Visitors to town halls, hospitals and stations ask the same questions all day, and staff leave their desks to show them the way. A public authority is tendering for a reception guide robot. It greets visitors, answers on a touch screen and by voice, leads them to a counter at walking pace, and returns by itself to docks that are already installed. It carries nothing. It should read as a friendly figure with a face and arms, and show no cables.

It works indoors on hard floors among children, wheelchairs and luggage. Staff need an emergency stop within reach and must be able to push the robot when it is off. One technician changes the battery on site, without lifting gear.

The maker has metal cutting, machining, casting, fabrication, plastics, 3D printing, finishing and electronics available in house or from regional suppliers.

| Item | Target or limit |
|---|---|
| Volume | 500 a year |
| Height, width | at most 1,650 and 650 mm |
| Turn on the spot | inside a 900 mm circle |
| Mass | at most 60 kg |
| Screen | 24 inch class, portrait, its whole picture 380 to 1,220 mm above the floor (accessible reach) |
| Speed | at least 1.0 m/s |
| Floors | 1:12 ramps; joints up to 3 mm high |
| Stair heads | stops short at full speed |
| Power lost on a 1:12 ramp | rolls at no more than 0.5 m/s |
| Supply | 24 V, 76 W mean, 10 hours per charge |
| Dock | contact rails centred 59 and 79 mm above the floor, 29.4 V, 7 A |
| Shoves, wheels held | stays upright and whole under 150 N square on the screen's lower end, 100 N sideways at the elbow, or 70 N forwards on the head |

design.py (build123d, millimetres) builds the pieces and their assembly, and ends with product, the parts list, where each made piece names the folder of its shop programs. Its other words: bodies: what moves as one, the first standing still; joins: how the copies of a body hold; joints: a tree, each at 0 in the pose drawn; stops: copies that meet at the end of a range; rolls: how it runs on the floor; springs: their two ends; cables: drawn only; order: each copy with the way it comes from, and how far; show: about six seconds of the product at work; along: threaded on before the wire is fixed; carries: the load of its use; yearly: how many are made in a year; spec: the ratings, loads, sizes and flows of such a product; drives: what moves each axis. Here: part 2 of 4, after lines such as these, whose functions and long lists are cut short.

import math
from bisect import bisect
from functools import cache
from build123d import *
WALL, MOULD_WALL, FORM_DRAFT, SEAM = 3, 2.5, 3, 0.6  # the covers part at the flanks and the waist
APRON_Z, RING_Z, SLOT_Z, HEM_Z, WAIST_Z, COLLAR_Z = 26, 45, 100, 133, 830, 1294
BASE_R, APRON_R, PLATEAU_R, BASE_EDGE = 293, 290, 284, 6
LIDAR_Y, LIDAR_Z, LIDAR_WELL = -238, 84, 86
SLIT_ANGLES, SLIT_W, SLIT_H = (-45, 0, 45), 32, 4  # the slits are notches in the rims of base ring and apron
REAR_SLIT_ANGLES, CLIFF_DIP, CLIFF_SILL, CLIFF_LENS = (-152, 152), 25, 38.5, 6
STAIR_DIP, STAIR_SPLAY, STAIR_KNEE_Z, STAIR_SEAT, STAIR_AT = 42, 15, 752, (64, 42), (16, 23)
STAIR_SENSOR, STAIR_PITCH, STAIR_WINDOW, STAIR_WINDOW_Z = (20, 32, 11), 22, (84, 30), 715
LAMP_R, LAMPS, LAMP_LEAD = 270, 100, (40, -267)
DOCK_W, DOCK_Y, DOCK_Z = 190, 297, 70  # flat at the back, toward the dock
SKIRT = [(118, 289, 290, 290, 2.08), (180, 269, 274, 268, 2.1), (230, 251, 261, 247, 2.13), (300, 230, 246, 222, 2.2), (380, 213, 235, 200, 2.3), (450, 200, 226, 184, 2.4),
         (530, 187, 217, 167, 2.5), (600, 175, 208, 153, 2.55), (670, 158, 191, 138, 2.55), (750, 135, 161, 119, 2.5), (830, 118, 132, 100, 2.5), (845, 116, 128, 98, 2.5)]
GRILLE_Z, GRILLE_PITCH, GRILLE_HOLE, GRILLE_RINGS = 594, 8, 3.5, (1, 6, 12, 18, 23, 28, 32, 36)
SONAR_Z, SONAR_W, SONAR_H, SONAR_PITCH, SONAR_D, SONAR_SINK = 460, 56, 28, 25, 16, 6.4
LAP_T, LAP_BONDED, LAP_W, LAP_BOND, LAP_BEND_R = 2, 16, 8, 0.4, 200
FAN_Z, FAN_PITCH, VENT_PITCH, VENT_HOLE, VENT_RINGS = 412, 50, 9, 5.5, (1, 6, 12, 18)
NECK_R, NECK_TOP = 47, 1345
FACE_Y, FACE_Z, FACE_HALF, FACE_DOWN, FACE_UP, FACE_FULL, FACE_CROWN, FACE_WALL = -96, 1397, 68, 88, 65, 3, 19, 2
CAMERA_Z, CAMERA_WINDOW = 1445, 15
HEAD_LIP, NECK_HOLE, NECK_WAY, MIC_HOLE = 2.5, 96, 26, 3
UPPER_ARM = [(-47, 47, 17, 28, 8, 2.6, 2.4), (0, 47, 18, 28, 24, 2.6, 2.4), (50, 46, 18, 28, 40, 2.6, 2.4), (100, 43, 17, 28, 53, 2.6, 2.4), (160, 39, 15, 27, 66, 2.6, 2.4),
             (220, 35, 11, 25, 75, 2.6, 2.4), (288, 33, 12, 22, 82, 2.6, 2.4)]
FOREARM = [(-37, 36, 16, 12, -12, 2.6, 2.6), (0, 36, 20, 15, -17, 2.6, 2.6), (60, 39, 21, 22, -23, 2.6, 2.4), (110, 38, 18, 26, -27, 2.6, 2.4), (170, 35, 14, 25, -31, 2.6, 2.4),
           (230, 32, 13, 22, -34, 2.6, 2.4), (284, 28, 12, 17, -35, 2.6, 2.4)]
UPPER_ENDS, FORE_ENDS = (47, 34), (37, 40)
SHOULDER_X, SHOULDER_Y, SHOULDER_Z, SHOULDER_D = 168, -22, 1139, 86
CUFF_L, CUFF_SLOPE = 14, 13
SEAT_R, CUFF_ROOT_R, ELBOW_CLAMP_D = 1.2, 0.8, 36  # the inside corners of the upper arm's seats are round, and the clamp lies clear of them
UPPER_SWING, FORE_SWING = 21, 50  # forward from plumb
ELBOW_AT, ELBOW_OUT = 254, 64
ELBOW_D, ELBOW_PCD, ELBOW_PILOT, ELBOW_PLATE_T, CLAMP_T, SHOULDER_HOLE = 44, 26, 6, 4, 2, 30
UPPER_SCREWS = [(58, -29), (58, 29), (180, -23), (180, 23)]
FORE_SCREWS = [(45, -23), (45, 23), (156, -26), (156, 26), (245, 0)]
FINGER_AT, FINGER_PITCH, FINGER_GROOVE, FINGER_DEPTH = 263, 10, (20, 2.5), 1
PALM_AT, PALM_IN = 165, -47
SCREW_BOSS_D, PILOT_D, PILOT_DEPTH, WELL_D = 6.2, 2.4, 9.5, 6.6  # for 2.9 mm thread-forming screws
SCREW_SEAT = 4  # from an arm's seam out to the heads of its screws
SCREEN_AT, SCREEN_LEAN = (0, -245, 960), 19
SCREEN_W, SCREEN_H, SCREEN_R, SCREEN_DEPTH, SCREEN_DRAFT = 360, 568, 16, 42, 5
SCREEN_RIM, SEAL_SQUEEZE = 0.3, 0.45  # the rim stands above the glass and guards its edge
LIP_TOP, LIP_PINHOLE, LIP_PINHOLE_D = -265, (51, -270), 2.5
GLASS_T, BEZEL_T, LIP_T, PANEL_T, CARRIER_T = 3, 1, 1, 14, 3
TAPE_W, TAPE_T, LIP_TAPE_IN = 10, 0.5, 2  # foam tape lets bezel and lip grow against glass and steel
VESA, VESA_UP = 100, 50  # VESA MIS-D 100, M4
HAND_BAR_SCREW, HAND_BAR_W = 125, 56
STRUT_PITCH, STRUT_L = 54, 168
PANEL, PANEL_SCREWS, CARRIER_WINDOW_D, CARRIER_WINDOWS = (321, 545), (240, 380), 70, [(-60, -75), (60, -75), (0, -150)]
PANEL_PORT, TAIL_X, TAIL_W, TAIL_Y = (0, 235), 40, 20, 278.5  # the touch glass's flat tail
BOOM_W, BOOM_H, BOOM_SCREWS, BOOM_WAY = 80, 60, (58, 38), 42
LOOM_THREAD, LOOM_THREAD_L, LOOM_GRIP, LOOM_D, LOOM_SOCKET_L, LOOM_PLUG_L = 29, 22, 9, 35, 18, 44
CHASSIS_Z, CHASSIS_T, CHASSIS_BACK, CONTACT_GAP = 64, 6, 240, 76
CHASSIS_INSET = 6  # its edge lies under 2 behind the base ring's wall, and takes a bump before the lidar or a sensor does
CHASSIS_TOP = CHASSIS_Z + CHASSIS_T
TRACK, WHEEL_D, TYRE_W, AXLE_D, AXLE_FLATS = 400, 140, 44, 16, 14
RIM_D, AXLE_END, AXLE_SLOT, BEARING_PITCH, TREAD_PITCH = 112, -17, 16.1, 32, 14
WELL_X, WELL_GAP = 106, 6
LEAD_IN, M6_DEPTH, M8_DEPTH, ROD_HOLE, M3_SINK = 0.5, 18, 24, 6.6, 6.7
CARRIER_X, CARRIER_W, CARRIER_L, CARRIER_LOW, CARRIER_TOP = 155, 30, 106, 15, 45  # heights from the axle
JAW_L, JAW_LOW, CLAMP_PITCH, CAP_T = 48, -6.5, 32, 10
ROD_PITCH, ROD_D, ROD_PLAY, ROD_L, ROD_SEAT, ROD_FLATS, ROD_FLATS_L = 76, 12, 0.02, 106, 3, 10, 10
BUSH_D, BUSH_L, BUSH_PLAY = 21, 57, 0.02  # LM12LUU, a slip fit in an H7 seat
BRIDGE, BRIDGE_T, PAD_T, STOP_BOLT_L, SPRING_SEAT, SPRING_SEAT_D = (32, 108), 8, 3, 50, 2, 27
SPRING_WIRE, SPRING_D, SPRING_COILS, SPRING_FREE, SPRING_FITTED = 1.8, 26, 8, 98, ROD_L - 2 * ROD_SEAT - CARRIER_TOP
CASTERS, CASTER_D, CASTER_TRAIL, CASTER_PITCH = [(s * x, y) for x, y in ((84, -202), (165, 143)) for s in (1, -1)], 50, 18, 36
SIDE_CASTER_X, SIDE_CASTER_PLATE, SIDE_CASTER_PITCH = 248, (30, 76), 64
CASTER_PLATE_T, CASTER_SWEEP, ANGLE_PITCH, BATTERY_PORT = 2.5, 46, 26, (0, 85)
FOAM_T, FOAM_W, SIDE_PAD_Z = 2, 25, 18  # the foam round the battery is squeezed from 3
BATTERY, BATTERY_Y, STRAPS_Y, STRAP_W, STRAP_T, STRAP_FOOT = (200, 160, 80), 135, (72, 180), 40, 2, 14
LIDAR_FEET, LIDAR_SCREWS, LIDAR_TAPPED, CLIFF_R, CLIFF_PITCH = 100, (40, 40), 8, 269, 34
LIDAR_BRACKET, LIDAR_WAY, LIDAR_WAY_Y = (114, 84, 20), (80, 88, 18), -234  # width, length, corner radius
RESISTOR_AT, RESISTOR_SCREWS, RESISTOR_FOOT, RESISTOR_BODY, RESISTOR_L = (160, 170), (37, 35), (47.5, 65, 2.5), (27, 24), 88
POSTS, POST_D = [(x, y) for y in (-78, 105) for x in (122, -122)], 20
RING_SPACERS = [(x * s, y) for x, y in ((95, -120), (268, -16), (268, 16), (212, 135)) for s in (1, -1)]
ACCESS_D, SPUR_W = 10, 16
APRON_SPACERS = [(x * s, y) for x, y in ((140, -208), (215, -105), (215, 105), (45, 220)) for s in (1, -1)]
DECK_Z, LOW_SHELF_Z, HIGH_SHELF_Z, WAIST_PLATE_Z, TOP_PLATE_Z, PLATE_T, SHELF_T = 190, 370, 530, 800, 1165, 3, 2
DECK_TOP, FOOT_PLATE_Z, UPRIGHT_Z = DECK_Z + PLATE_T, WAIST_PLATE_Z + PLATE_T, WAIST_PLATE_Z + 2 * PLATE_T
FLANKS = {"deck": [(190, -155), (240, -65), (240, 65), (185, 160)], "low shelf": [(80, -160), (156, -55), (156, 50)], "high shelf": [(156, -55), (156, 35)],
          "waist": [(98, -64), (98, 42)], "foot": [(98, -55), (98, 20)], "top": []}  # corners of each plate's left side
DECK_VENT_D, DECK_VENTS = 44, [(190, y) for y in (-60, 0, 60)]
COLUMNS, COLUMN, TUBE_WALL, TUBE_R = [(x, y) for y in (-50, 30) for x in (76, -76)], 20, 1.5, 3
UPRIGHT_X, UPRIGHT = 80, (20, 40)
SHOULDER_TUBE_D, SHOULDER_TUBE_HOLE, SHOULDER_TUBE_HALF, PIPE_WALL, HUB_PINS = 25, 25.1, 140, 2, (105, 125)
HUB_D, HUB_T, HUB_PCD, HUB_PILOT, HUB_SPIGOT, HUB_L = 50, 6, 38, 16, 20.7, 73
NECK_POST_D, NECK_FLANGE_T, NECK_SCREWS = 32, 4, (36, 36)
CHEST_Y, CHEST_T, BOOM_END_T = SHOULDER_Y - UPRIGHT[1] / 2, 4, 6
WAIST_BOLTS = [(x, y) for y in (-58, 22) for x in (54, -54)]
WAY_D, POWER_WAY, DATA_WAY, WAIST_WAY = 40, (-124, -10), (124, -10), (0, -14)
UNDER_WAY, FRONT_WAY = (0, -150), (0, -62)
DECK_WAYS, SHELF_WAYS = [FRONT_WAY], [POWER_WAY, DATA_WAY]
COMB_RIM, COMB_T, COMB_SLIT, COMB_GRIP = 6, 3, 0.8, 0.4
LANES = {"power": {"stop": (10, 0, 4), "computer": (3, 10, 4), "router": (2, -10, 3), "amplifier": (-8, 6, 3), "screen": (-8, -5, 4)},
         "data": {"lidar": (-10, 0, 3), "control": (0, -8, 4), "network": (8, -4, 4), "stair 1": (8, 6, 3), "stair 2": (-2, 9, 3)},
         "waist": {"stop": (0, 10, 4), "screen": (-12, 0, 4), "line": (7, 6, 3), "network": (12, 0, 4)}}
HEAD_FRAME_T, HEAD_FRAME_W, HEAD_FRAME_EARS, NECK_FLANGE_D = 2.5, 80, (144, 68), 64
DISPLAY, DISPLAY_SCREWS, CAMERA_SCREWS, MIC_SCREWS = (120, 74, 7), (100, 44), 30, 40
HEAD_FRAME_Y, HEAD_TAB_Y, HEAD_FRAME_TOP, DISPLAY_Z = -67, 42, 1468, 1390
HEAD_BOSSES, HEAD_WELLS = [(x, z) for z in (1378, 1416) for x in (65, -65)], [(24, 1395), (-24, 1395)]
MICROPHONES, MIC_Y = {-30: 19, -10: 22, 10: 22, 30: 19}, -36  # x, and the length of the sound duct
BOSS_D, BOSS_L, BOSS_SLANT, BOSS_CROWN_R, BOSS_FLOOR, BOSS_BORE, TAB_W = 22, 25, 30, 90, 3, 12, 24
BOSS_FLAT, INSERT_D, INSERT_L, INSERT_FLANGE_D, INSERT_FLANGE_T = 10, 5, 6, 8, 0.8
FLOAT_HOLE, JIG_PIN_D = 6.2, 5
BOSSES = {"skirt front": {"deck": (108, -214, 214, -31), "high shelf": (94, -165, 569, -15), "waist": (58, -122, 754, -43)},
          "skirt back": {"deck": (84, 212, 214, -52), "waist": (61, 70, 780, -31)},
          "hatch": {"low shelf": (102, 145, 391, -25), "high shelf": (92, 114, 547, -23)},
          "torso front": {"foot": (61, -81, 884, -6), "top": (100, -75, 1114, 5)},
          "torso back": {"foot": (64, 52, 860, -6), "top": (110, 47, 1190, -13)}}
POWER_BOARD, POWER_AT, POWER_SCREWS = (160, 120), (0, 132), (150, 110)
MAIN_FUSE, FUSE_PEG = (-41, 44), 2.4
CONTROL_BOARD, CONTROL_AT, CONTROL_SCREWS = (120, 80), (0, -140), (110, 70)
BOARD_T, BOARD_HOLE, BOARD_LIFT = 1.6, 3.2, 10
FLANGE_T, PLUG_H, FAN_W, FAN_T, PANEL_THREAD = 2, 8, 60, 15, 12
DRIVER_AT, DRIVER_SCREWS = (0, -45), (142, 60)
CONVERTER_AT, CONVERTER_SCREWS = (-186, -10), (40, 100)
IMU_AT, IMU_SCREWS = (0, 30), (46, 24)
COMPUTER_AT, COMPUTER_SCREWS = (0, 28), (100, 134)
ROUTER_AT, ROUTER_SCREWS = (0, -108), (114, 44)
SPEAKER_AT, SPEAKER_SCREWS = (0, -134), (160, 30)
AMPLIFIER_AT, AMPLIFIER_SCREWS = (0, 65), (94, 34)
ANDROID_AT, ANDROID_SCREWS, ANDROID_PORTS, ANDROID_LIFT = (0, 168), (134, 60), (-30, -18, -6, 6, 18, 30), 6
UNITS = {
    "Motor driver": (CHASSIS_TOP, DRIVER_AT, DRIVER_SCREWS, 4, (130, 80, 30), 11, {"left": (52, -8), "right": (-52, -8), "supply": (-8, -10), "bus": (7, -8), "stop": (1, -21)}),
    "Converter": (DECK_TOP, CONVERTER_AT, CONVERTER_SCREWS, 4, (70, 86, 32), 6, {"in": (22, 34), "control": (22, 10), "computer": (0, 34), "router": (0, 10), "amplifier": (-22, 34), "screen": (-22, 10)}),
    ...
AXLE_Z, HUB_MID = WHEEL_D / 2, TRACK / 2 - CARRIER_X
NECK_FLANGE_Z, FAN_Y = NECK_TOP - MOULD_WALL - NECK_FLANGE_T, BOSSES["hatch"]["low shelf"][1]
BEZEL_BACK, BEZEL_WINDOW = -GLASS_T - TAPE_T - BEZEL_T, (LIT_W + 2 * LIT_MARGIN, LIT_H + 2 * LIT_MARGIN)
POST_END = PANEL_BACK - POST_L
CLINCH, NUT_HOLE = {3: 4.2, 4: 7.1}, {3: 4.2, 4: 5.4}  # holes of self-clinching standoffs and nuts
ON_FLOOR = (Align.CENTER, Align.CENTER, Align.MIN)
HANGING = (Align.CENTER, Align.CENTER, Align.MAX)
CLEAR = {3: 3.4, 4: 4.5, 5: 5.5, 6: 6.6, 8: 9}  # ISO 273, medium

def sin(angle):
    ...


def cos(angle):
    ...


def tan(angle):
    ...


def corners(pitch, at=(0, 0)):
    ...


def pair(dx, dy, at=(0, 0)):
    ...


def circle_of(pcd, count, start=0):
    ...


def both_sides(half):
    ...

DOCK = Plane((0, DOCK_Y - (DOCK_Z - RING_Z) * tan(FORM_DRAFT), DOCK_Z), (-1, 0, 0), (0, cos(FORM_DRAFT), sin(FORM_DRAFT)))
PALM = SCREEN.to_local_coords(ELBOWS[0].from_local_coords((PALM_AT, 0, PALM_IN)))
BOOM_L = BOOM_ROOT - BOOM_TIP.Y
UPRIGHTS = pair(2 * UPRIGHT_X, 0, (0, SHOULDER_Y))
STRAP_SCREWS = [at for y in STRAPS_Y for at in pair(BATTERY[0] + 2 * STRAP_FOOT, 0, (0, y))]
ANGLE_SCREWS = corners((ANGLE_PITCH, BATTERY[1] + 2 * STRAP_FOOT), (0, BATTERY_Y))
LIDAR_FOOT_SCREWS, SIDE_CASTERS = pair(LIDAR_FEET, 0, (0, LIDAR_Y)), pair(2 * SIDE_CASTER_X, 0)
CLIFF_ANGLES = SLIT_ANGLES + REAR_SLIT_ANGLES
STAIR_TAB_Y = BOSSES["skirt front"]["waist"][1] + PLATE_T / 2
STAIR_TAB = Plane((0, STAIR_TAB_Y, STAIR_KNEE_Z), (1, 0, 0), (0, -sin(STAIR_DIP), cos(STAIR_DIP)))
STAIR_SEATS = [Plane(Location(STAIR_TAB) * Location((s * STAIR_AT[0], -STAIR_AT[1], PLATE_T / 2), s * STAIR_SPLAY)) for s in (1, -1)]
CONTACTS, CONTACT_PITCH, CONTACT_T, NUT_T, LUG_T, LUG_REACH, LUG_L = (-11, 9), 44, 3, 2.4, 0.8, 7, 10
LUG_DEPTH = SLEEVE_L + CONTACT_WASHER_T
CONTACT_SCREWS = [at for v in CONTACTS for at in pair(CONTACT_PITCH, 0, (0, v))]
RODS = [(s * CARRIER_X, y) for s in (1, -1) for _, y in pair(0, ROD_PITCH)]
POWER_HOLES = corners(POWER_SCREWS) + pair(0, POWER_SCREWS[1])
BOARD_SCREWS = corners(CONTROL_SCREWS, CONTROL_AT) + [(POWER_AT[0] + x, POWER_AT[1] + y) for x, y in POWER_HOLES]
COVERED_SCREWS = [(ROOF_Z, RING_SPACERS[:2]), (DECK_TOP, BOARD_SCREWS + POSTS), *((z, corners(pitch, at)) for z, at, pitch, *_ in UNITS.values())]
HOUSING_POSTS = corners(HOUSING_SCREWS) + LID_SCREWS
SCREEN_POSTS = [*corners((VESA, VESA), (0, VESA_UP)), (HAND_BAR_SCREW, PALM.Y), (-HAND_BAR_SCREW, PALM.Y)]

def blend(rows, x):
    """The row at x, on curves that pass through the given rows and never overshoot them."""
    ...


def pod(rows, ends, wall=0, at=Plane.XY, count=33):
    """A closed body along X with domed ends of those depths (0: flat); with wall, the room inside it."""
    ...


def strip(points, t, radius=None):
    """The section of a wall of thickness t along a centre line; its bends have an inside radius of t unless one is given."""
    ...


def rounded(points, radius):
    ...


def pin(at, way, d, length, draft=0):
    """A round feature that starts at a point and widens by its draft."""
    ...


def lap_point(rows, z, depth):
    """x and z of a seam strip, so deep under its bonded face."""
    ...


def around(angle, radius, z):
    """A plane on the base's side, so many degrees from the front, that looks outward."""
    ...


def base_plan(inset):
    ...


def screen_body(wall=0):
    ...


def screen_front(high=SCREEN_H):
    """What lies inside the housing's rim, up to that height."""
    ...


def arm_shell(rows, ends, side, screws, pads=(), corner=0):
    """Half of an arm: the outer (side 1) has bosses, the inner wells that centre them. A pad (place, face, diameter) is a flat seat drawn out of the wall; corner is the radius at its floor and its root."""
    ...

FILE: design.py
def make_upper_arm_outer():
    return arm_shell(UPPER_ARM, UPPER_ENDS, 1, UPPER_SCREWS)


def make_upper_arm_inner():
    with BuildPart() as cuff:  # closes the wedge between arm and torso
        r, lean = -SHOULDER_D / 2, 30 * tan(0.8)
        root, sunk = r + MOULD_WALL, MOULD_WALL / 2
        with BuildSketch(Plane.XZ) as section:
            Polygon((r, 0), (r + lean, -30), (root - lean, -30), (root, 0), (root + MOULD_WALL, 0), (root, sunk), align=None)
            fillet(section.vertices().sort_by_distance((root, 0))[0], CUFF_ROOT_R)
        revolve(axis=Axis.Z)
        split(bisect_by=Plane((0, 0, -CUFF_L), z_dir=(sin(CUFF_SLOPE), 0, cos(CUFF_SLOPE))))
    with BuildPart() as arm:
        add(arm_shell(UPPER_ARM, UPPER_ENDS, -1, UPPER_SCREWS, [(0, 0, SHOULDER_D), (ELBOW_AT, ELBOW_OUT, ELBOW_D)], SEAT_R))
        add(cuff.part)
        for x, z, pilot, holes in ((0, 0, HUB_PILOT, circle_of(HUB_PCD, 4, 45)), (ELBOW_AT, ELBOW_OUT, ELBOW_PILOT, circle_of(ELBOW_PCD, 4, 45))):
            with BuildSketch(Plane((x, 0, z - 1))):
                Circle(pilot / 2 + 0.1)
                with Locations(*holes):
                    Circle(CLEAR[4] / 2)
            extrude(amount=MOULD_WALL + 2, mode=Mode.SUBTRACT)
    return arm.part


def make_forearm_outer():
    bend = FORE_SWING - UPPER_SWING
    with BuildPart() as arm:
        add(arm_shell(FOREARM, FORE_ENDS, 1, FORE_SCREWS, [(0, 0, ELBOW_D)]))
        add(pin((0, 0, 0), (0, 0, 1), ELBOW_PILOT, 1.8, -5))
        with BuildSketch():  # one set of holes for the left arm, one for the right
            with Locations(*circle_of(ELBOW_PCD, 4, 45 + bend), *circle_of(ELBOW_PCD, 4, 45 - bend)):
                Circle(CLEAR[4] / 2)
        extrude(amount=-MOULD_WALL - 1, mode=Mode.SUBTRACT)
    return arm.part


def make_forearm_inner():
    with BuildPart() as grooves:  # between the fingers
        with BuildSketch(Plane.XY.offset(FOREARM[-1][4])):
            with Locations(*pair(0, FINGER_PITCH, (FINGER_AT, 0))):
                SlotOverall(*FINGER_GROOVE)
        extrude(amount=-20)
        add(pod(FOREARM, FORE_ENDS, FINGER_DEPTH), mode=Mode.SUBTRACT)
    with BuildPart() as arm:
        add(arm_shell(FOREARM, FORE_ENDS, -1, FORE_SCREWS, [(PALM_AT, PALM_IN, 22)]))
        add(grooves.part, mode=Mode.SUBTRACT)
        add(pin((PALM_AT, 0, PALM_IN + 10), (0, 0, -1), SCREW_BOSS_D, 9, 1))
        add(pin((PALM_AT, 0, PALM_IN), (0, 0, 1), PILOT_D, PILOT_DEPTH - 1, -0.7), mode=Mode.SUBTRACT)
    return arm.part


def make_sonar_bezel():
    with BuildPart() as bezel:
        with BuildSketch():
            SlotOverall(SONAR_W + 9, SONAR_H + 9)
        extrude(amount=2)
        with BuildSketch(Plane.XY.offset(2)):
            SlotOverall(SONAR_W - 0.4, SONAR_H - 1)
        extrude(amount=SONAR_SINK - 2, taper=2)
        with BuildSketch(Plane.XY.offset(SONAR_SINK)):
            SlotOverall(SONAR_W - 3.4, SONAR_H - 4)
        extrude(amount=3 - SONAR_SINK, taper=35, mode=Mode.SUBTRACT)
        with GridLocations(SONAR_PITCH, 0, 2, 1):
            Hole(SONAR_D / 2 + 0.05)
    return bezel.part


# ---------------------------------------------------------------- running gear
def cliff_seat(angle):
    """Where a floor sensor hangs. The middle one is under the lidar's bracket, and so a little further along its beam."""
    drop = 0 if angle else SHELF_T
    return Plane(around(angle, CLIFF_R + drop / tan(CLIFF_DIP), CHASSIS_Z - drop).origin, (cos(angle), sin(angle), 0), (0, 0, 1))


def cliff_screws(middle=False):
    return [tuple(cliff_seat(angle).from_local_coords(at))[:2] for angle in CLIFF_ANGLES if (angle == 0) == middle for at in pair(CLIFF_PITCH, 0)]


def chassis_blank():
    with BuildPart(mode=Mode.PRIVATE) as chassis:
        with BuildSketch():
            add(base_plan(CHASSIS_INSET))
            with Locations((0, DOCK_Y)):
                RectangleRounded(CONTACT_GAP, 2 * (DOCK_Y - CHASSIS_BACK), 6, mode=Mode.SUBTRACT)
            with Locations((0, LIDAR_WAY_Y)):
                RectangleRounded(*LIDAR_WAY, mode=Mode.SUBTRACT)
            inner, outer = TRACK / 2 - TYRE_W / 2 - WELL_GAP, TRACK / 2 + TYRE_W / 2 + WELL_GAP
            well = [(WELL_X, -JAW_L / 2 - 2), (inner, -JAW_L / 2 - 2), (inner, -WHEEL_D / 2 - WELL_GAP), (outer, -WHEEL_D / 2 - WELL_GAP)]
            with PolarLocations(0, 2):
                add(rounded(well + [(x, -y) for x, y in reversed(well)], 4), mode=Mode.SUBTRACT)
            tapped = [*(p for at in CASTERS for p in corners((CASTER_PITCH, CASTER_PITCH), at)), *(p for at in SIDE_CASTERS for p in pair(0, SIDE_CASTER_PITCH, at)), *RING_SPACERS, *APRON_SPACERS,
                      *STRAP_SCREWS, *ANGLE_SCREWS, *LIDAR_FOOT_SCREWS, *corners(DRIVER_SCREWS, DRIVER_AT), *corners(RESISTOR_SCREWS, RESISTOR_AT)]
            for d, points in ((4, tapped), (CLEAR[8], POSTS), (ROD_HOLE, RODS), (CLEAR[3], cliff_screws()), (WAY_D, [UNDER_WAY])):
                with Locations(*points):
                    Circle(d / 2, mode=Mode.SUBTRACT)
        extrude(amount=CHASSIS_T)
    return chassis.part


def make_chassis():
    """Carries wheels, castors, battery, lidar and the posts of the frame. The guide rods stand in bored seats."""
    with BuildPart() as chassis:
        add(chassis_blank())
        with Locations(*[(x, y, CHASSIS_T) for x, y in RODS]):
            Cylinder(ROD_D / 2, ROD_SEAT, align=HANGING, mode=Mode.SUBTRACT)
    return chassis.part


def make_wheel_carrier():
    """Runs on two rods in ball bushings. Its jaw stops short of the axle's lower flat, so that the cap squeezes the axle."""
    with BuildPart() as carrier:
        with BuildSketch(Plane.XY.offset(CARRIER_LOW)):
            RectangleRounded(CARRIER_W, CARRIER_L, 6)
        extrude(amount=CARRIER_TOP - CARRIER_LOW)
        with Locations((0, 0, JAW_LOW)):
            Box(CARRIER_W, JAW_L, CARRIER_LOW - JAW_LOW, align=ON_FLOOR)
            Box(CARRIER_W, AXLE_SLOT, AXLE_FLATS / 2 - JAW_LOW, align=ON_FLOOR, mode=Mode.SUBTRACT)
            with GridLocations(0, CLAMP_PITCH, 1, 2):
                Cylinder(3, M6_DEPTH, align=ON_FLOOR, mode=Mode.SUBTRACT)
        with GridLocations(0, ROD_PITCH, 1, 2):
            Hole(BUSH_D / 2)
        chamfer(carrier.edges().filter_by(GeomType.CIRCLE).filter_by(lambda e: abs(e.radius - BUSH_D / 2) < 0.01).group_by(Axis.Z)[-1], LEAD_IN)
    return carrier.part


def plate(outline, t, *holes):
    """A flat piece; holes: (diameter, places)."""
    with BuildPart(mode=Mode.PRIVATE) as flat:
        with BuildSketch():
            add(outline)
            for d, points in holes:
                with Locations(*points):
                    Circle(d / 2, mode=Mode.SUBTRACT)
        extrude(amount=t)
    return flat.part


def card(width, length, radius):
    return rounded(both_sides([(width / 2, -length / 2), (width / 2, length / 2)]), radius)


def disc(d):
    return Face(Wire.make_circle(d / 2))


def make_axle_cap():
    return plate(card(CARRIER_W, JAW_L, 3), CAP_T, (CLEAR[6], pair(0, CLAMP_PITCH)))


def bridge_blank():
    return plate(card(*BRIDGE, 8), BRIDGE_T, (ROD_HOLE, pair(0, ROD_PITCH)), (6, [(0, 0)]))


def make_rod_bridge():
    """Ties two guide rods, seats their springs and holds the bump stop."""
    with BuildPart() as bridge:
        add(bridge_blank())
        with GridLocations(0, ROD_PITCH, 1, 2):
            Cylinder(SPRING_SEAT_D / 2, SPRING_SEAT, align=ON_FLOOR, mode=Mode.SUBTRACT)
            Cylinder(ROD_D / 2, SPRING_SEAT + ROD_SEAT, align=ON_FLOOR, mode=Mode.SUBTRACT)
    return bridge.part


def pillar(d, length, thread, depth):
    with BuildPart(mode=Mode.PRIVATE) as rod:
        Cylinder(d / 2, length, align=ON_FLOOR)
        chamfer(rod.edges().filter_by(GeomType.CIRCLE), LEAD_IN)
        with Locations((0, 0, 0), (0, 0, length)):
            Cylinder(thread / 2, 2 * depth, mode=Mode.SUBTRACT)
    return rod.part


def make_guide_rod():
    """Ground shafting. A spanner holds it by the flats at its top."""
    with BuildPart() as rod:
        add(pillar(ROD_D - ROD_PLAY, ROD_L, 6, M6_DEPTH))
        with Locations(*[(x, y, ROD_L) for x, y in pair(ROD_FLATS + ROD_D, 0)]):
            Box(ROD_D, ROD_D, ROD_FLATS_L, align=HANGING, mode=Mode.SUBTRACT)
    return rod.part


def make_wheel_spring():
    return ring(SPRING_D, SPRING_D - 2 * SPRING_WIRE, SPRING_FITTED)


def make_frame_post():
    return pillar(POST_D, DECK_Z - CHASSIS_TOP, 8, M8_DEPTH)


def folded(line, t, width, *holes):
    """A strip bent along a centre line in XZ, with upright holes (diameter, places)."""
    with BuildPart(mode=Mode.PRIVATE) as bracket:
        with BuildSketch(Plane.XZ):
            add(strip(line, t))
        extrude(amount=width / 2, both=True)
        for d, points in holes:
            with Locations(*points):
                Hole(d / 2)
    return bracket.part


def hat(inside, high, foot, t):
    side = inside / 2 + t / 2
    return both_sides([(side + foot, t / 2), (side, t / 2), (side, high - t / 2)])


def make_battery_strap():
    return folded(hat(BATTERY[0] + 2 * FOAM_T, BATTERY[2] + FOAM_T + STRAP_T, STRAP_FOOT + 8, STRAP_T), STRAP_T, STRAP_W, (CLEAR[4], pair(BATTERY[0] + 2 * STRAP_FOOT, 0)))


def make_battery_angle():
    wall = FOAM_T + STRAP_T / 2
    return folded([(STRAP_FOOT + 8, STRAP_T / 2), (wall, STRAP_T / 2), (wall, 30)], STRAP_T, ANGLE_PITCH + 16, (CLEAR[4], pair(0, ANGLE_PITCH, (STRAP_FOOT, 0))))


def make_lidar_bracket():
    """Screwed under the chassis: with the apron off, the lidar drops out on it, and all other covers stay."""
    return plate(card(*LIDAR_BRACKET), SHELF_T, (CLEAR[4], pair(LIDAR_FEET, 0)), (CLEAR[3], corners(LIDAR_SCREWS) + [(x, y - LIDAR_Y) for x, y in cliff_screws(middle=True)]))


def make_charging_contact():
    with BuildPart() as contact:
        with BuildSketch():
            SlotOverall(CONTACT_PITCH + 18, 14)
        extrude(amount=CONTACT_T)
        with Locations(*[(x, y, CONTACT_T) for x, y in pair(CONTACT_PITCH, 0)]):
            CounterSinkHole(CLEAR[3] / 2, M3_SINK / 2, counter_sink_angle=90)
    return contact.part


def make_power_board():
    return plate(card(*POWER_BOARD, 3), BOARD_T, (BOARD_HOLE, POWER_HOLES), (FUSE_PEG, [MAIN_FUSE]))


def make_control_board():
    return plate(card(*CONTROL_BOARD, 3), BOARD_T, (BOARD_HOLE, corners(CONTROL_SCREWS)))


# ---------------------------------------------------------------- welded frames
def tab_holes(name, z):
    """Place, way in and diameter of the holes in a plate's tabs: wide ones at the front, those of clinch nuts at the back."""
    tabs = [seats[name] for seats in BOSSES.values() if name in seats]
    return [((s * x, y, height - z), (0, -math.copysign(1, y), 0), NUT_HOLE[4] if y > 0 else FLOAT_HOLE) for x, y, height, _ in tabs for s in (1, -1)]


def frame_plate(name, z, t, *holes):
    """A level plate with a bent tab for each cover boss.
    Those of the lower frame have a spur behind each seam strip, and a hole for the driver over each screw below."""
    tabs = sorted((seats[name][:3] for seats in BOSSES.values() if name in seats), key=lambda tab: tab[1])
    edges = [(x + TAB_W / 2 + 6, y - math.copysign(2 * t + 2, y)) for x, y, _ in tabs]
    below = []
    if z <= WAIST_PLATE_Z:
        root, tip = max(FLANKS[name])[0], round(lap_point(SKIRT, z + t, LAP_T + SEAM)[0], 1)
        edges += [(root, -SPUR_W / 2), (tip, -SPUR_W / 2), (tip, SPUR_W / 2), (root, SPUR_W / 2)]
        below = [at for seat, screws in COVERED_SCREWS if seat < z for at in screws]
    outline = rounded(both_sides(sorted(edges + FLANKS[name], key=lambda p: p[1])), 4)
    with BuildPart(mode=Mode.PRIVATE) as shelf:
        add(plate(outline, t, *holes, *((ACCESS_D, [at]) for at in below if outline.face().is_inside(at))))
        for x, y, height in tabs:
            side, up = math.copysign(1, y), math.copysign(1, height - z)
            with BuildSketch(Plane.YZ.offset(x), Plane.YZ.offset(-x)):
                add(strip([(y - side * (2 * t + 4), t / 2), (y - side * t / 2, t / 2), (y - side * t / 2, height - z + up * 10)], t))
            extrude(amount=TAB_W / 2, both=True)
        add([pin(*hole, t) for hole in tab_holes(name, z)], mode=Mode.SUBTRACT)
    return shelf.part


def column_holes():
    with BuildSketch(mode=Mode.PRIVATE) as holes:
        with Locations(*COLUMNS):
            RectangleRounded(COLUMN + 0.4, COLUMN + 0.4, TUBE_R)
    return holes.sketch


def make_deck():
    boards = BOARD_SCREWS + corners(IMU_SCREWS, IMU_AT)
    return frame_plate("deck", DECK_Z, PLATE_T, (CLEAR[8], POSTS), (CLEAR[6], COLUMNS), (3, boards),
                       (NUT_HOLE[4], corners(CONVERTER_SCREWS, CONVERTER_AT)), (WAY_D, DECK_WAYS), (DECK_VENT_D, DECK_VENTS))


def make_low_shelf():
    with BuildPart() as shelf:
        add(frame_plate("low shelf", LOW_SHELF_Z, SHELF_T, (WAY_D, SHELF_WAYS), (NUT_HOLE[4], corners(COMPUTER_SCREWS, COMPUTER_AT) + corners(ROUTER_SCREWS, ROUTER_AT))))
        extrude(column_holes(), amount=SHELF_T, mode=Mode.SUBTRACT)
        with BuildSketch(Plane.YZ):
            add(strip([(FAN_Y - 10, SHELF_T / 2), (FAN_Y - SHELF_T / 2, SHELF_T / 2), (FAN_Y - SHELF_T / 2, FAN_Z - LOW_SHELF_Z + FAN_W / 2 + 5)], SHELF_T))
        extrude(amount=FAN_W / 2 + 5, both=True)
        with BuildSketch(Plane((0, FAN_Y, FAN_Z - LOW_SHELF_Z), (1, 0, 0), (0, -1, 0))):
            Circle(FAN_W / 2 - 2)
            with GridLocations(FAN_PITCH, FAN_PITCH, 2, 2):
                Circle(NUT_HOLE[4] / 2)
        extrude(amount=SHELF_T, mode=Mode.SUBTRACT)
    return shelf.part


def make_high_shelf():
    with BuildPart() as shelf:
        add(frame_plate("high shelf", HIGH_SHELF_Z, SHELF_T, (WAY_D, SHELF_WAYS), (NUT_HOLE[4], corners(SPEAKER_SCREWS, SPEAKER_AT) + corners(AMPLIFIER_SCREWS, AMPLIFIER_AT))))
        extrude(column_holes(), amount=SHELF_T, mode=Mode.SUBTRACT)
    return shelf.part


def make_waist_plate():
    """A cranked tab at its front aims the stair sensors."""
    tip, low = STAIR_TAB.from_local_coords((0, -STAIR_SEAT[1])), Vector(0, 0, WAIST_PLATE_Z)
    with BuildPart() as waist:
        add(frame_plate("waist", WAIST_PLATE_Z, PLATE_T, (CLEAR[6], WAIST_BOLTS), (WAY_D + 6, [WAIST_WAY])))
        with BuildSketch(Plane.YZ):
            add(strip([(STAIR_TAB_Y + 10, PLATE_T / 2), (STAIR_TAB_Y, PLATE_T / 2), (STAIR_TAB_Y, STAIR_KNEE_Z - low.Z), (tip.Y, tip.Z - low.Z)], PLATE_T))
        extrude(amount=STAIR_SEAT[0] / 2, both=True)
        add([pin(seat.from_local_coords(at) - low, -seat.z_dir, 3, PLATE_T) for seat in STAIR_SEATS for at in pair(0, STAIR_PITCH)], mode=Mode.SUBTRACT)
    return waist.part


def make_foot_plate():
    return frame_plate("foot", FOOT_PLATE_Z, PLATE_T, (CLEAR[6], WAIST_BOLTS + UPRIGHTS), (WAY_D, [WAIST_WAY]))


def make_top_plate():
    return frame_plate("top", TOP_PLATE_Z, PLATE_T, (NECK_WAY, [(0, 0)]), (CLEAR[6], UPRIGHTS), (ACCESS_D, WAIST_BOLTS))


def box_tube(width, depth, wall, length):
    with BuildPart(mode=Mode.PRIVATE) as tube:
        with BuildSketch():
            RectangleRounded(width, depth, TUBE_R)
            RectangleRounded(width - 2 * wall, depth - 2 * wall, TUBE_R - wall, mode=Mode.SUBTRACT)
        extrude(amount=length)
    return tube.part


def ring(d, bore, length):
    return plate(disc(d), length, (bore, [(0, 0)]))


def jig_holes():
    """Where the pins of the welding jig enter a column, close under each shelf."""
    return [(COLUMN / 2, 0, z - DECK_TOP - JIG_PIN_D / 2) for z in (LOW_SHELF_Z, HIGH_SHELF_Z)]


def make_column():
    with BuildPart() as column:
        add(box_tube(COLUMN, COLUMN, TUBE_WALL, WAIST_PLATE_Z - DECK_TOP))
        add([pin(at, (-1, 0, 0), JIG_PIN_D, COLUMN) for at in jig_holes()], mode=Mode.SUBTRACT)
    return column.part


def make_upright():
    with BuildPart() as upright:
        add(box_tube(*UPRIGHT, TUBE_WALL, TOP_PLATE_Z - UPRIGHT_Z))
        add(pin((-UPRIGHT[0], 0, SHOULDER_Z - UPRIGHT_Z), (1, 0, 0), SHOULDER_TUBE_HOLE, 2 * UPRIGHT[0]), mode=Mode.SUBTRACT)
    return upright.part


def hub_pin_seats():
    """Where the screws that pin the shoulder hubs bear on the shoulder tube, from its middle, and their axis."""
    way = Vector(0, cos(UPPER_SWING), -sin(UPPER_SWING))
    return [Vector(side * x, 0, 0) + way * SHOULDER_TUBE_D / 2 for side in (1, -1) for x in HUB_PINS], way


def make_shoulder_tube():
    seats, way = hub_pin_seats()
    with BuildPart() as tube:
        with BuildSketch(Plane.YZ):
            Circle(SHOULDER_TUBE_D / 2)
            Circle(SHOULDER_TUBE_D / 2 - PIPE_WALL, mode=Mode.SUBTRACT)
        extrude(amount=SHOULDER_TUBE_HALF, both=True)
        add([pin(at + way, -way, CLEAR[5], 8) for at in seats], mode=Mode.SUBTRACT)
    return tube.part


def make_chest_plate():
    return plate(card(2 * UPRIGHT_X + 4, BOOM_H + 20, 4), CHEST_T, (CLEAR[6], corners(BOOM_SCREWS)), (BOOM_WAY, [(0, 0)]))


def make_neck_post():
    return ring(NECK_POST_D, NECK_POST_D - 2 * PIPE_WALL, NECK_FLANGE_Z - TOP_PLATE_Z - PLATE_T)


def make_neck_flange():
    return plate(disc(NECK_FLANGE_D), NECK_FLANGE_T, (NECK_WAY, [(0, 0)]), (4, corners(NECK_SCREWS)))


def make_screen_boom():
    with BuildPart() as boom:
        add(box_tube(BOOM_W, BOOM_H, PIPE_WALL, BOOM_L + BOOM_H))
        split(bisect_by=Plane((0, 0, BOOM_L), z_dir=(0, sin(SCREEN_LEAN), cos(SCREEN_LEAN))), keep=Keep.BOTTOM)
    return boom.part


def make_screen_strut():
    """Leads a push on the screen's lower end from the hand bar into the boom, so that the arms carry none of it."""
    with BuildPart() as strut:
        add(box_tube(COLUMN, COLUMN, TUBE_WALL, STRUT_L + COLUMN))
        split(bisect_by=Plane((0, 0, STRUT_L), z_dir=(0, -sin(SCREEN_LEAN), cos(SCREEN_LEAN))), keep=Keep.BOTTOM)
    return strut.part


def make_boom_end():
    return plate(card(BOOM_W, BOOM_H, TUBE_R), BOOM_END_T, (6, corners(BOOM_SCREWS)), (LOOM_THREAD + 0.5, [(0, 0)]))


def make_vesa_plate():
    return plate(card(VESA + 24, VESA + 24, 8), PLATE_T, (CLEAR[4], corners((VESA, VESA))), (BOOM_WAY, [(0, 0)]))


# ---------------------------------------------------------------- inside screen, arms and head
def make_panel_carrier():
    return plate(card(PANEL_SCREWS[0] + 30, PANEL_SCREWS[1] + 30, 10), CARRIER_T, (CLEAR[3], corners(PANEL_SCREWS)), (CLINCH[4], SCREEN_POSTS + HOUSING_POSTS),
                 (CLINCH[3], corners(ANDROID_SCREWS, ANDROID_AT)), (CARRIER_WINDOW_D, CARRIER_WINDOWS))


def make_hand_bar():
    """Backs the screen's lower end, and steadies the forearms."""
    side, depth = PALM.X - PLATE_T / 2, PALM.Z - POST_END
    with BuildPart() as bar:
        add(folded(both_sides([(side, depth - 9), (side, -PLATE_T / 2)]), PLATE_T, HAND_BAR_W, (CLEAR[4], pair(2 * HAND_BAR_SCREW, 0))))
        add(pin((-SCREEN_W, 0, depth), (1, 0, 0), CLEAR[3], 2 * SCREEN_W), mode=Mode.SUBTRACT)
    return bar.part


def hub_profile():
    """Radius and height, from the pilot down to the spigot's end."""
    stop, c = SHOULDER_TUBE_HALF - SHOULDER_X, LEAD_IN
    return [(HUB_PILOT / 2 - c, MOULD_WALL), (HUB_PILOT / 2, MOULD_WALL - c), (HUB_PILOT / 2, 0), (HUB_D / 2, 0), (HUB_D / 2, -HUB_T), (SHOULDER_TUBE_D / 2, -HUB_T),
            (SHOULDER_TUBE_D / 2, stop), (HUB_SPIGOT / 2, stop), (HUB_SPIGOT / 2, 2 * c - HUB_L), (HUB_SPIGOT / 2 - 2 * c, -HUB_L)]


def make_shoulder_hub():
    with BuildPart() as hub:
        with BuildSketch(Plane.XZ):
            Polygon((0, -HUB_L), *reversed(hub_profile()), (0, MOULD_WALL), align=None)
        revolve(axis=Axis.Z)
        with Locations(*circle_of(HUB_PCD, 4, 45)):
            Hole(2)
        add([pin((0, -HUB_D / 2, x - SHOULDER_X), (0, 1, 0), 5, HUB_D) for x in HUB_PINS], mode=Mode.SUBTRACT)
    return hub.part


def make_elbow_plate():
    return plate(disc(ELBOW_D - 6), ELBOW_PLATE_T, (4, circle_of(ELBOW_PCD, 4, 45)))


def make_elbow_clamp():  # spreads the screws' pull to the wall of the arm
    return plate(disc(ELBOW_CLAMP_D), CLAMP_T, (CLEAR[4], circle_of(ELBOW_PCD, 4, 45)))

def make_shoulder_clamp():
    return plate(disc(HUB_D + 6), CLAMP_T, (CLEAR[4], circle_of(HUB_PCD, 4, 45)), (HUB_PILOT + 1, [(0, 0)]))


def make_head_frame():
    t = HEAD_FRAME_T
    front, back, low, top = HEAD_FRAME_Y + t / 2, HEAD_TAB_Y - t / 2, NECK_TOP + t / 2, HEAD_FRAME_TOP - t / 2
    with BuildPart() as frame:
        with BuildSketch(Plane.YZ):
            add(strip([(back, HEAD_WELLS[0][1] + 8), (back, low), (front, low), (front, top), (MIC_Y + 10, top)], t))
        extrude(amount=HEAD_FRAME_W / 2, both=True)
        with BuildSketch(Plane.XZ.offset(-HEAD_FRAME_Y)):
            with Locations((0, FACE_Z - 2)):
                RectangleRounded(*HEAD_FRAME_EARS, 6)
        extrude(amount=-t)
        with BuildSketch(Plane.XZ.offset(-HEAD_FRAME_Y)):
            with Locations(*HEAD_BOSSES, *corners(DISPLAY_SCREWS, (0, DISPLAY_Z)), *pair(CAMERA_SCREWS, 0, (0, CAMERA_Z))):
                Circle(CLEAR[3] / 2)
            with Locations((0, DISPLAY_Z), (0, CAMERA_Z)):
                Circle(9)
        extrude(amount=-t, mode=Mode.SUBTRACT)
        add([pin((x, HEAD_TAB_Y, z), (0, -1, 0), NUT_HOLE[3], t) for x, z in HEAD_WELLS], mode=Mode.SUBTRACT)
        for z, d, points in ((NECK_TOP, NECK_WAY, [(0, 0)]), (NECK_TOP, CLEAR[4], corners(NECK_SCREWS)), (HEAD_FRAME_TOP - t, NUT_HOLE[3], pair(MIC_SCREWS, 0, (0, MIC_Y)))):
            add([pin((x, y, z), (0, 0, 1), d, t) for x, y in points], mode=Mode.SUBTRACT)
    return frame.part


# ---------------------------------------------------------------- strain relief
def comb(name, way):
    """A rubber disc over a cable way. Each cable is pressed down a slit into a hole that grips it."""
    with BuildPart(mode=Mode.PRIVATE) as part:
        with BuildSketch():
            Circle(way / 2 + COMB_RIM)
            for x, y, d in LANES[name].values():
                with Locations(Location((x, y), math.degrees(math.atan2(y, x)))):
                    Circle((d - COMB_GRIP) / 2, mode=Mode.SUBTRACT)
                    Rectangle(way, COMB_SLIT, align=(Align.MIN, Align.CENTER), mode=Mode.SUBTRACT)
        extrude(amount=COMB_T)
    return part.part


def make_power_comb():
    return comb("power", WAY_D)


def make_data_comb():
    return comb("data", WAY_D)


def make_waist_comb():
    return comb("waist", WAY_D)


# ---------------------------------------------------------------- bought units
def on_axle(*steps):
    """A turned part of the hub motor: (diameter, bore, from, to) along X, from the middle of the wheel carrier."""
    with BuildPart(mode=Mode.PRIVATE) as part:
        with BuildSketch():
            for d, bore, start, end in steps:
                Polygon((start, bore / 2), (end, bore / 2), (end, d / 2), (start, d / 2), align=None)
        revolve(axis=Axis.X)
    return part.part


def make_hub_stator():
    with BuildPart() as stator:
        add(on_axle((AXLE_D, 8, AXLE_END, CARRIER_W / 2), (17, 0, CARRIER_W / 2, HUB_MID + 21), (92, 60, HUB_MID - 8, HUB_MID + 8), (60, 17, HUB_MID - 2, HUB_MID + 2)))
        with Locations(*[(0, 0, s * (AXLE_FLATS / 2 + 2)) for s in (1, -1)]):
            Box(CARRIER_W + 0.2, AXLE_D, 4, mode=Mode.SUBTRACT)
    return stator.part


def make_hub_encoder():
    return on_axle((54, 17, HUB_MID - 5, HUB_MID - 2))


def make_hub_rotor():
    m = HUB_MID
    return on_axle((RIM_D, 93, m - 9, m + 9), (RIM_D, 100, m - 22, m + 22), (100, 35, m - 22, m - 16), (100, 35, m + 16, m + 22), (46, 35, m - 22, m - 11), (46, 35, m + 11, m + 22),
                   (46, 24, m - 24, m - 21), (46, 24, m + 21, m + 22), (46, 0, m + 22, m + 24))


def make_tyre():
    with BuildPart() as tyre:
        add(on_axle((WHEEL_D, RIM_D, HUB_MID - TYRE_W / 2, HUB_MID + TYRE_W / 2)))
        fillet(tyre.edges().filter_by(GeomType.CIRCLE).group_by(SortBy.RADIUS)[-1], 8)
        add([on_axle((WHEEL_D + 2, WHEEL_D - 3, HUB_MID + x - 1, HUB_MID + x + 1)) for x in (-TREAD_PITCH / 2, TREAD_PITCH / 2)], mode=Mode.SUBTRACT)
    return tyre.part


def make_caster_plate():
    with BuildPart() as top:
        with Locations((0, 0, -CASTER_PLATE_T)):
            add(plate(card(48, 48, 5), CASTER_PLATE_T, (CLEAR[4], corners((CASTER_PITCH, CASTER_PITCH)))))
        Cylinder(5, 9.1, align=HANGING)
        with Locations((0, 0, -9.1)):
            Cylinder(9, 2, align=HANGING)
    return top.part


def make_caster_fork():
    axle = CASTER_D / 2 - CHASSIS_Z
    with BuildPart() as fork:
        with Locations((0, 0, -9.05)):
            add(ring(36, 10.1, 6.5))
        with BuildSketch(Plane.YZ.offset(10.5), Plane.YZ.offset(-12.5)):
            add(rounded([(-12, -7), (-12, -15), (CASTER_TRAIL - 5, axle - 7), (CASTER_TRAIL + 9, axle - 7), (12, -7)], 2))
        extrude(amount=2)
        add(pin((-14, CASTER_TRAIL, axle), (1, 0, 0), 6, 28))
    return fork.part


def make_side_caster_fork():
    axle = CASTER_D / 2 - CHASSIS_Z
    with BuildPart() as fork:
        with Locations((0, 0, -CASTER_PLATE_T)):
            add(plate(card(*SIDE_CASTER_PLATE, 5), CASTER_PLATE_T, (CLEAR[4], pair(0, SIDE_CASTER_PITCH))))
        with BuildSketch(Plane.YZ.offset(10.5), Plane.YZ.offset(-12.5)):
            add(rounded(both_sides([(7, axle - 7), (22, 0)]), 2))
        extrude(amount=2)
        add(pin((-13.5, 0, axle), (1, 0, 0), 6, 27))
    return fork.part


def make_caster_wheel():
    with BuildPart() as wheel:
        add(on_axle((CASTER_D, 6.1, -10, 10)))
        fillet(wheel.edges().filter_by(GeomType.CIRCLE).group_by(SortBy.RADIUS)[-1], 4)
        add(on_axle((14, 6.1, -10.4, 10.4)))
    return wheel.part


def make_lidar_base():
    with BuildPart() as base:
        Cylinder(38, 12, align=ON_FLOOR)
        Cylinder(10, 24, align=ON_FLOOR)
        with Locations(*corners(LIDAR_SCREWS)):
            Cylinder(1.5, LIDAR_TAPPED, align=ON_FLOOR, mode=Mode.SUBTRACT)
        with Locations((0, 39, 4)):
            Box(12, 8, 6)
    return base.part


def make_lidar_head():
    with BuildPart() as head:
        with Locations((0, 0, 12.1)):
            Cylinder(37, 29, align=ON_FLOOR)
        fillet(head.edges().sort_by(Axis.Z)[-1], 4)
        Cylinder(10.05, 24.1, align=ON_FLOOR, mode=Mode.SUBTRACT)
        add([pin((x, -32, 30), (0, -1, 0), 10, 8) for x in (-9, 9)], mode=Mode.SUBTRACT)
    return head.part


def boxed_unit(name):
    """An electronic unit on a flange, with a keyed plug at each port and, if it runs warm, fins."""
    at, screws, screw, size, fins, ports = UNITS[name][1:]
    with BuildPart(mode=Mode.PRIVATE) as unit:
        add(plate(card(max(screws[0] + 10, size[0]), max(screws[1] + 10, size[1]), 3), FLANGE_T, (CLEAR[screw], corners(screws))))
        extrude(card(*size[:2], 3), amount=size[2])
        if fins:
            with Locations((0, -math.copysign(size[1] / 4, min(y for _, y in ports.values())), size[2])):
                with GridLocations(size[0] / (fins + 1), 0, fins, 1):
                    Box(5, size[1] / 2, 12, mode=Mode.SUBTRACT)
        with Locations(*[(x, y, size[2]) for x, y in ports.values()]):
            Box(11, 9, PLUG_H, align=ON_FLOOR)
    return unit.part


def make_battery():
    with BuildPart() as battery:
        Box(*BATTERY, align=ON_FLOOR)
        fillet(battery.edges(), 3)
        with Locations((*BATTERY_PORT, BATTERY[2] - 4)):
            Box(16, 11, 22, align=HANGING)
    return battery.part


def make_brake_resistor():
    (width, length, foot), (body, high) = RESISTOR_FOOT, RESISTOR_BODY
    with BuildPart() as resistor:
        add(plate(card(width, length, 2), foot, (CLEAR[4], corners(RESISTOR_SCREWS))))
        Box(body, length, high, align=ON_FLOOR)
        with Locations((0, 0, high)):
            with GridLocations(5, 0, 5, 1):
                Box(2, length, 5, mode=Mode.SUBTRACT)
        add(pin((0, -RESISTOR_L / 2, high / 2), (0, 1, 0), 3, RESISTOR_L))
    return resistor.part


def make_speaker():
    height = GRILLE_Z - HIGH_SHELF_Z - SHELF_T
    with BuildPart() as speaker:
        add(plate(card(SPEAKER_SCREWS[0] + 12, SPEAKER_SCREWS[1] + 14, 3), FLANGE_T, (CLEAR[4], corners(SPEAKER_SCREWS))))
        with BuildSketch(Plane.XZ.offset(-30)):
            with Locations((0, height - 2)):
                RectangleRounded(122, 2 * height - 4, 12)
        extrude(amount=72)
        add(pin((0, -42, height), (0, -1, 0), 112, 12))
        add(pin((0, -36, height), (0, -1, 0), 30, 18, 62), mode=Mode.SUBTRACT)
        with Locations((0, 30 + PLUG_H / 2, height)):
            Box(11, PLUG_H, 9)
    return speaker.part


def make_fan():
    with BuildPart() as fan:
        add(plate(card(FAN_W, FAN_W, 4), FAN_T, (FAN_W - 3, [(0, 0)]), (CLEAR[4], corners((FAN_PITCH, FAN_PITCH)))))
        Cylinder(12, FAN_T - 1, align=ON_FLOOR)
        with PolarLocations(20, 4, 45):
            Box(20, 3, 2, align=ON_FLOOR)
        with Locations((0, 0, 8.5)):
            with PolarLocations(19, 7):
                Box(17, 11, 1, rotation=(40, 0, 0))
    return fan.part


def make_floor_sensor():
    """Its top lies under the chassis; it looks along -y and down, through the middle of its slit."""
    beam, slit = Vector(0, -cos(CLIFF_DIP), -sin(CLIFF_DIP)), Vector(0, CLIFF_R - APRON_R, (CLIFF_SILL + RING_Z + SLIT_H) / 2 - CHASSIS_Z)
    with BuildPart() as sensor:
        Box(CLIFF_PITCH + 10, 12, 8, align=HANGING)
        Box(30, 14, CHASSIS_Z - RING_Z + 3, align=HANGING)
        add([pin(slit - beam * 6 + (x, 0, 0), -beam, CLIFF_LENS, 14) for x in (-9, 9)])
        with Locations(*pair(CLIFF_PITCH, 0)):
            Cylinder(1.5, 8, align=HANGING, mode=Mode.SUBTRACT)
    return sensor.part


def make_stair_sensor():
    """Lies on z = 0 and looks along -y."""
    width, length, high = STAIR_SENSOR
    with BuildPart() as sensor:
        add(plate(card(width, length, 1), high, (BOARD_HOLE, pair(0, STAIR_PITCH))))
        add([pin((x, -length / 2, high / 2), (0, -1, 0), CLIFF_LENS, 1) for x in (-4, 4)])
    return sensor.part


def make_sonar():
    with BuildPart() as sonar:
        with Locations((0, 0, -9)):
            Box(46, 20, BOARD_T, align=HANGING)
            Box(11, 6, PLUG_H, align=HANGING)
            with GridLocations(SONAR_PITCH, 0, 2, 1):
                Cylinder(SONAR_D / 2, 12, align=ON_FLOOR)
    return sonar.part


def make_lamp_ring():
    with BuildPart() as lamps:
        with Locations((0, 0, -1.5)):
            add(ring(2 * LAMP_R + 10, 2 * LAMP_R - 10, 1.5))
            with PolarLocations(LAMP_R, LAMPS):
                Box(5, 5, 1.5, align=HANGING)
    return lamps.part


def panel_part(head, thread, length, body):
    """A part for a round panel hole: its head (diameter, height) above z = 0, its thread and body below."""
    with BuildPart(mode=Mode.PRIVATE) as part:
        Cylinder(head[0] / 2, head[1], align=ON_FLOOR)
        chamfer(part.edges().sort_by(Axis.Z)[-1], 0.8)
        with Locations((0, 0, head[1])):
            Cylinder(thread / 2 - 1.5, 1, mode=Mode.SUBTRACT)
        Cylinder(thread / 2, length, align=HANGING)
        Cylinder(thread / 2 - 1.5, body, align=HANGING)
    return part.part


def make_stop_button():
    with BuildPart() as button:
        add(panel_part((29, 5), 22, PANEL_THREAD, 38))
        Cylinder(9, 14, align=ON_FLOOR)
        with Locations((0, 0, 14)):
            Cylinder(20, 11, align=ON_FLOOR)
        fillet(button.edges().sort_by(Axis.Z)[-1], 6)
    return button.part


def make_screen_socket():
    """Its collar bears inside the boom's end plate, on z = 0."""
    with BuildPart() as socket:
        Cylinder(LOOM_D / 2, 3, align=ON_FLOOR)
        Cylinder(LOOM_THREAD / 2 - 1, LOOM_SOCKET_L, align=ON_FLOOR)
        Cylinder(LOOM_THREAD / 2, LOOM_THREAD_L, align=HANGING)
    return socket.part


def make_screen_plug():
    with BuildPart() as plug:
        Cylinder(LOOM_D / 2, 2 * LOOM_GRIP, align=ON_FLOOR)
        Cylinder(LOOM_THREAD / 2 - 1, LOOM_PLUG_L, align=ON_FLOOR)
        Cylinder(LOOM_THREAD / 2, LOOM_GRIP, align=ON_FLOOR, mode=Mode.SUBTRACT)
    return plug.part


def tapped_slab(size, screws, depth, port=None):
    """A display or camera: tapped M3 from its back, z = 0."""
    with BuildPart(mode=Mode.PRIVATE) as slab:
        extrude(card(*size[:2], 2), amount=size[2])
        with Locations(*screws):
            Cylinder(1.5, depth, align=ON_FLOOR, mode=Mode.SUBTRACT)
        with Locations(port or (0, 0)):
            Box(11, 8, PLUG_H, align=HANGING)
    return slab.part


def make_camera():
    with BuildPart() as camera:
        add(tapped_slab((38, 32, 7), pair(CAMERA_SCREWS, 0), 6))
        Cylinder(CAMERA_WINDOW / 2 - 0.5, 36, align=ON_FLOOR)
        with Locations((0, 0, 36)):
            Cylinder(4, 2, mode=Mode.SUBTRACT)
    return camera.part


def make_microphone_board():
    with BuildPart() as board:
        add(plate(card(72, 18, 2), BOARD_T, (BOARD_HOLE, pair(MIC_SCREWS, 0))))
        for x, duct in MICROPHONES.items():
            with Locations((x, 0, duct)):
                Cylinder(3.5, duct, align=HANGING)
                Cylinder(MIC_HOLE / 2, 3, align=HANGING, mode=Mode.SUBTRACT)
        with Locations((0, 6)):
            Box(8, 10, 7, align=ON_FLOOR)
    return board.part


def make_interface_computer():
    with BuildPart() as board:
        with Locations((0, 0, -BOARD_T)):
            add(plate(card(ANDROID_SCREWS[0] + 10, ANDROID_SCREWS[1] + 14, 3), BOARD_T, (BOARD_HOLE, corners(ANDROID_SCREWS))))
        with GridLocations(5, 0, 9, 1):
            Box(2, 36, 11, align=HANGING)
        with Locations(*[(x, -33) for x in ANDROID_PORTS], (0, 33), (TAIL_X, 33)):
            Box(10, 8, 8, align=HANGING)
    return board.part


def make_touch_glass():
    return plate(screen_front(), GLASS_T)


def make_bezel_tape():
    """Four strips, butted round the bezel's window."""
    with BuildPart() as tape:
        with BuildSketch():
            Rectangle(*(size + 2 * TAPE_W for size in BEZEL_WINDOW))
            Rectangle(*BEZEL_WINDOW, mode=Mode.SUBTRACT)
        extrude(amount=TAPE_T)
    return tape.part


def make_lip_tape():
    with BuildPart() as tape:
        with BuildSketch(), Locations((0, LIP_TOP - LIP_TAPE_IN - TAPE_W / 2)):
            Rectangle(SCREEN_W - 2 * SCREEN_R, TAPE_W)
        extrude(amount=TAPE_T)
    return tape.part


def make_screen_seal():
    """Foam tape round the glass's edge, squeezed by the housing's rim."""
    with BuildPart() as seal:
        Box(SCREEN_W, SCREEN_H, GLASS_T, align=HANGING)
        add(screen_body(WALL - SEAL_SQUEEZE), mode=Mode.INTERSECT)
        extrude(screen_front(), amount=-GLASS_T, mode=Mode.SUBTRACT)
    return seal.part


def make_insert():
    with BuildPart() as insert:
        Cylinder(INSERT_FLANGE_D / 2, INSERT_FLANGE_T, align=HANGING)
        Cylinder(INSERT_D / 2, INSERT_FLANGE_T + INSERT_L, align=HANGING)
        Hole(2)
    return insert.part


def grommet(grip):
    """Its barb springs out under a plate of that thickness."""
    r, under = WAY_D / 2, -grip - 0.1
    with BuildPart(mode=Mode.PRIVATE) as part:
        with BuildSketch(Plane.XZ):
            Polygon((r - 2, under - 3), (r - 0.6, under - 3), (r + 0.7, under), (r, under), (r, 0), (r + 3, 0), (r + 3, 2), (r - 2, 2), align=None)
        revolve(axis=Axis.Z)
    return part.part


def clinch_nut(d, body, high):
    with BuildPart(mode=Mode.PRIVATE) as part:
        Cylinder(body / 2, high, align=ON_FLOOR)
        Cylinder(NUT_HOLE[d] / 2, 0.9, align=HANGING)
        Hole(d / 2)
    return part.part


def make_ring_terminal():
    with BuildPart() as terminal:
        with BuildSketch():
            SlotCenterPoint((LUG_REACH / 2, 0), (0, 0), 5.5)
            Circle(BOARD_HOLE / 2, mode=Mode.SUBTRACT)
        extrude(amount=LUG_T)
        with Locations((LUG_REACH, 0)):
            Cylinder(2, LUG_L, align=ON_FLOOR)
    return terminal.part


def screw(kind, d, length):
    head, high = {"ISO4762": {3: (5.5, 3), 4: (7, 4), 5: (8.5, 5), 6: (10, 6), 8: (13, 8)}, "ISO7380": {4: (7.6, 2.2)}, "TAPPING": {2.9: (5.5, 2.4)}, "ISO10642": {3: (6.7, 0)}, "ISO4017": {6: (10, 4)}}[kind][d]
    with BuildPart(mode=Mode.PRIVATE) as part:
        Cylinder(d / 2, length, align=HANGING)
        chamfer(part.edges().sort_by(Axis.Z)[0], 0.1 * d)
        if kind == "ISO4017":
            add(nut(head, high, 0))
        else:
            if kind == "ISO10642":
                Cone(d / 2, head / 2, (head - d) / 2, align=HANGING)
            else:
                Cylinder(head / 2, high, align=ON_FLOOR)
                chamfer(part.edges().sort_by(Axis.Z)[-1], high * (0.1 if kind == "ISO4762" else 0.5))
            with BuildSketch(Plane.XY.offset(high)):
                RegularPolygon(0.42 * d, 6)
            extrude(amount=-0.45 * d, mode=Mode.SUBTRACT)
    return part.part


def make_cover_screw():
    """ISO 7380-2: its flange spans the wide hole."""
    with BuildPart() as part:
        add(screw("ISO7380", 4, 10))
        add(ring(9.4, 6, 0.8))
    return part.part


def nut(flats, high, bore):
    with BuildPart(mode=Mode.PRIVATE) as part:
        with BuildSketch():
            RegularPolygon(flats / 2, 6, major_radius=False)
        extrude(amount=high)
        if bore:
            Hole(bore / 2)
    return part.part


def spacer(d, length):
    """A hexagon spacer, male below z = 0 and female at its top."""
    with BuildPart(mode=Mode.PRIVATE) as part:
        add(nut({3: 5.5, 4: 8}[d], length, 0))
        Cylinder(d / 2, 6, align=HANGING)
        with Locations((0, 0, length)):
            Cylinder(d / 2, 2 * d + 2, align=HANGING, mode=Mode.SUBTRACT)
    return part.part


# ---------------------------------------------------------------- where the copies stand
def seats(plane, points, z=0, flip=False):
    """Places on a plane, with z along its normal, or against it."""
    return [Location(plane) * Location((x, y, z), (180 * flip, 0, 0)) for x, y in points]


def level(points, z, flip=False):
    return seats(Plane.XY, points, z, flip)


def facing(side, y, points):
    """Places (x, z) on an upright face that looks forward (-1) or back (1)."""
    return [Location((x, y, z), (-90 * side, 0, 0)) for x, z in points]


def boss_places(*covers):
    return [Location(Plane((s * x, y, z), (-s * cos(turn), 0, sin(turn)), (0, y, 0))) for cover in covers for x, y, z, turn in BOSSES[cover].values() for s in (1, -1)]


def cover_screws(cover):
    """Front covers are screwed from inside, through the tabs; back covers from outside, down their bosses."""
    found = []
    for name, (x, y, z, _) in BOSSES[cover].items():
        found += facing(1, y + (BOSS_FLOOR if y > 0 else SHELF_T if "shelf" in name else PLATE_T), [(x, z), (-x, z)])
    return found


def tab_nuts(name):
    x, y, z, _ = next(BOSSES[cover][name] for cover in BACK_COVERS if name in BOSSES[cover])
    return facing(-1, y - (SHELF_T if "shelf" in name else PLATE_T), [(x, z), (-x, z)])


def unit_place(name):
    return Location((*UNITS[name][1], UNITS[name][0]))


def unit_screws(name):
    z, at, pitch = UNITS[name][:3]
    return level(corners(pitch, at), z + FLANGE_T)


def on_contact_screws(depth):
    """So far behind the lug, or behind the washer where there is none."""
    return [seats(DOCK, [at], -LUG_DEPTH - LUG_T * (at in LUG_SCREWS) - depth, True)[0] for at in CONTACT_SCREWS]


def shell_screws(arm, rows, points):
    return [seats(arm, [(x, y)], blend(rows, x)[3] + SCREW_SEAT, True)[0] for x, y in points]


SIDES = ("left", "right")
FRONT_COVERS, BACK_COVERS = ("skirt front", "torso front"), ("skirt back", "hatch", "torso back")
FRAME_PLATES = {"Deck": "deck", "Low shelf": "low shelf", "High shelf": "high shelf", "Waist plate": "waist", "Foot plate": "foot", "Top plate": "top"}
DRIVES = [Plane((s * CARRIER_X, 0, AXLE_Z), (s, 0, 0), (0, 0, 1)) for s in (1, -1)]
ROD_Z, SPRING_TOP = CHASSIS_TOP - ROD_SEAT, AXLE_Z + CARRIER_TOP + SPRING_FITTED
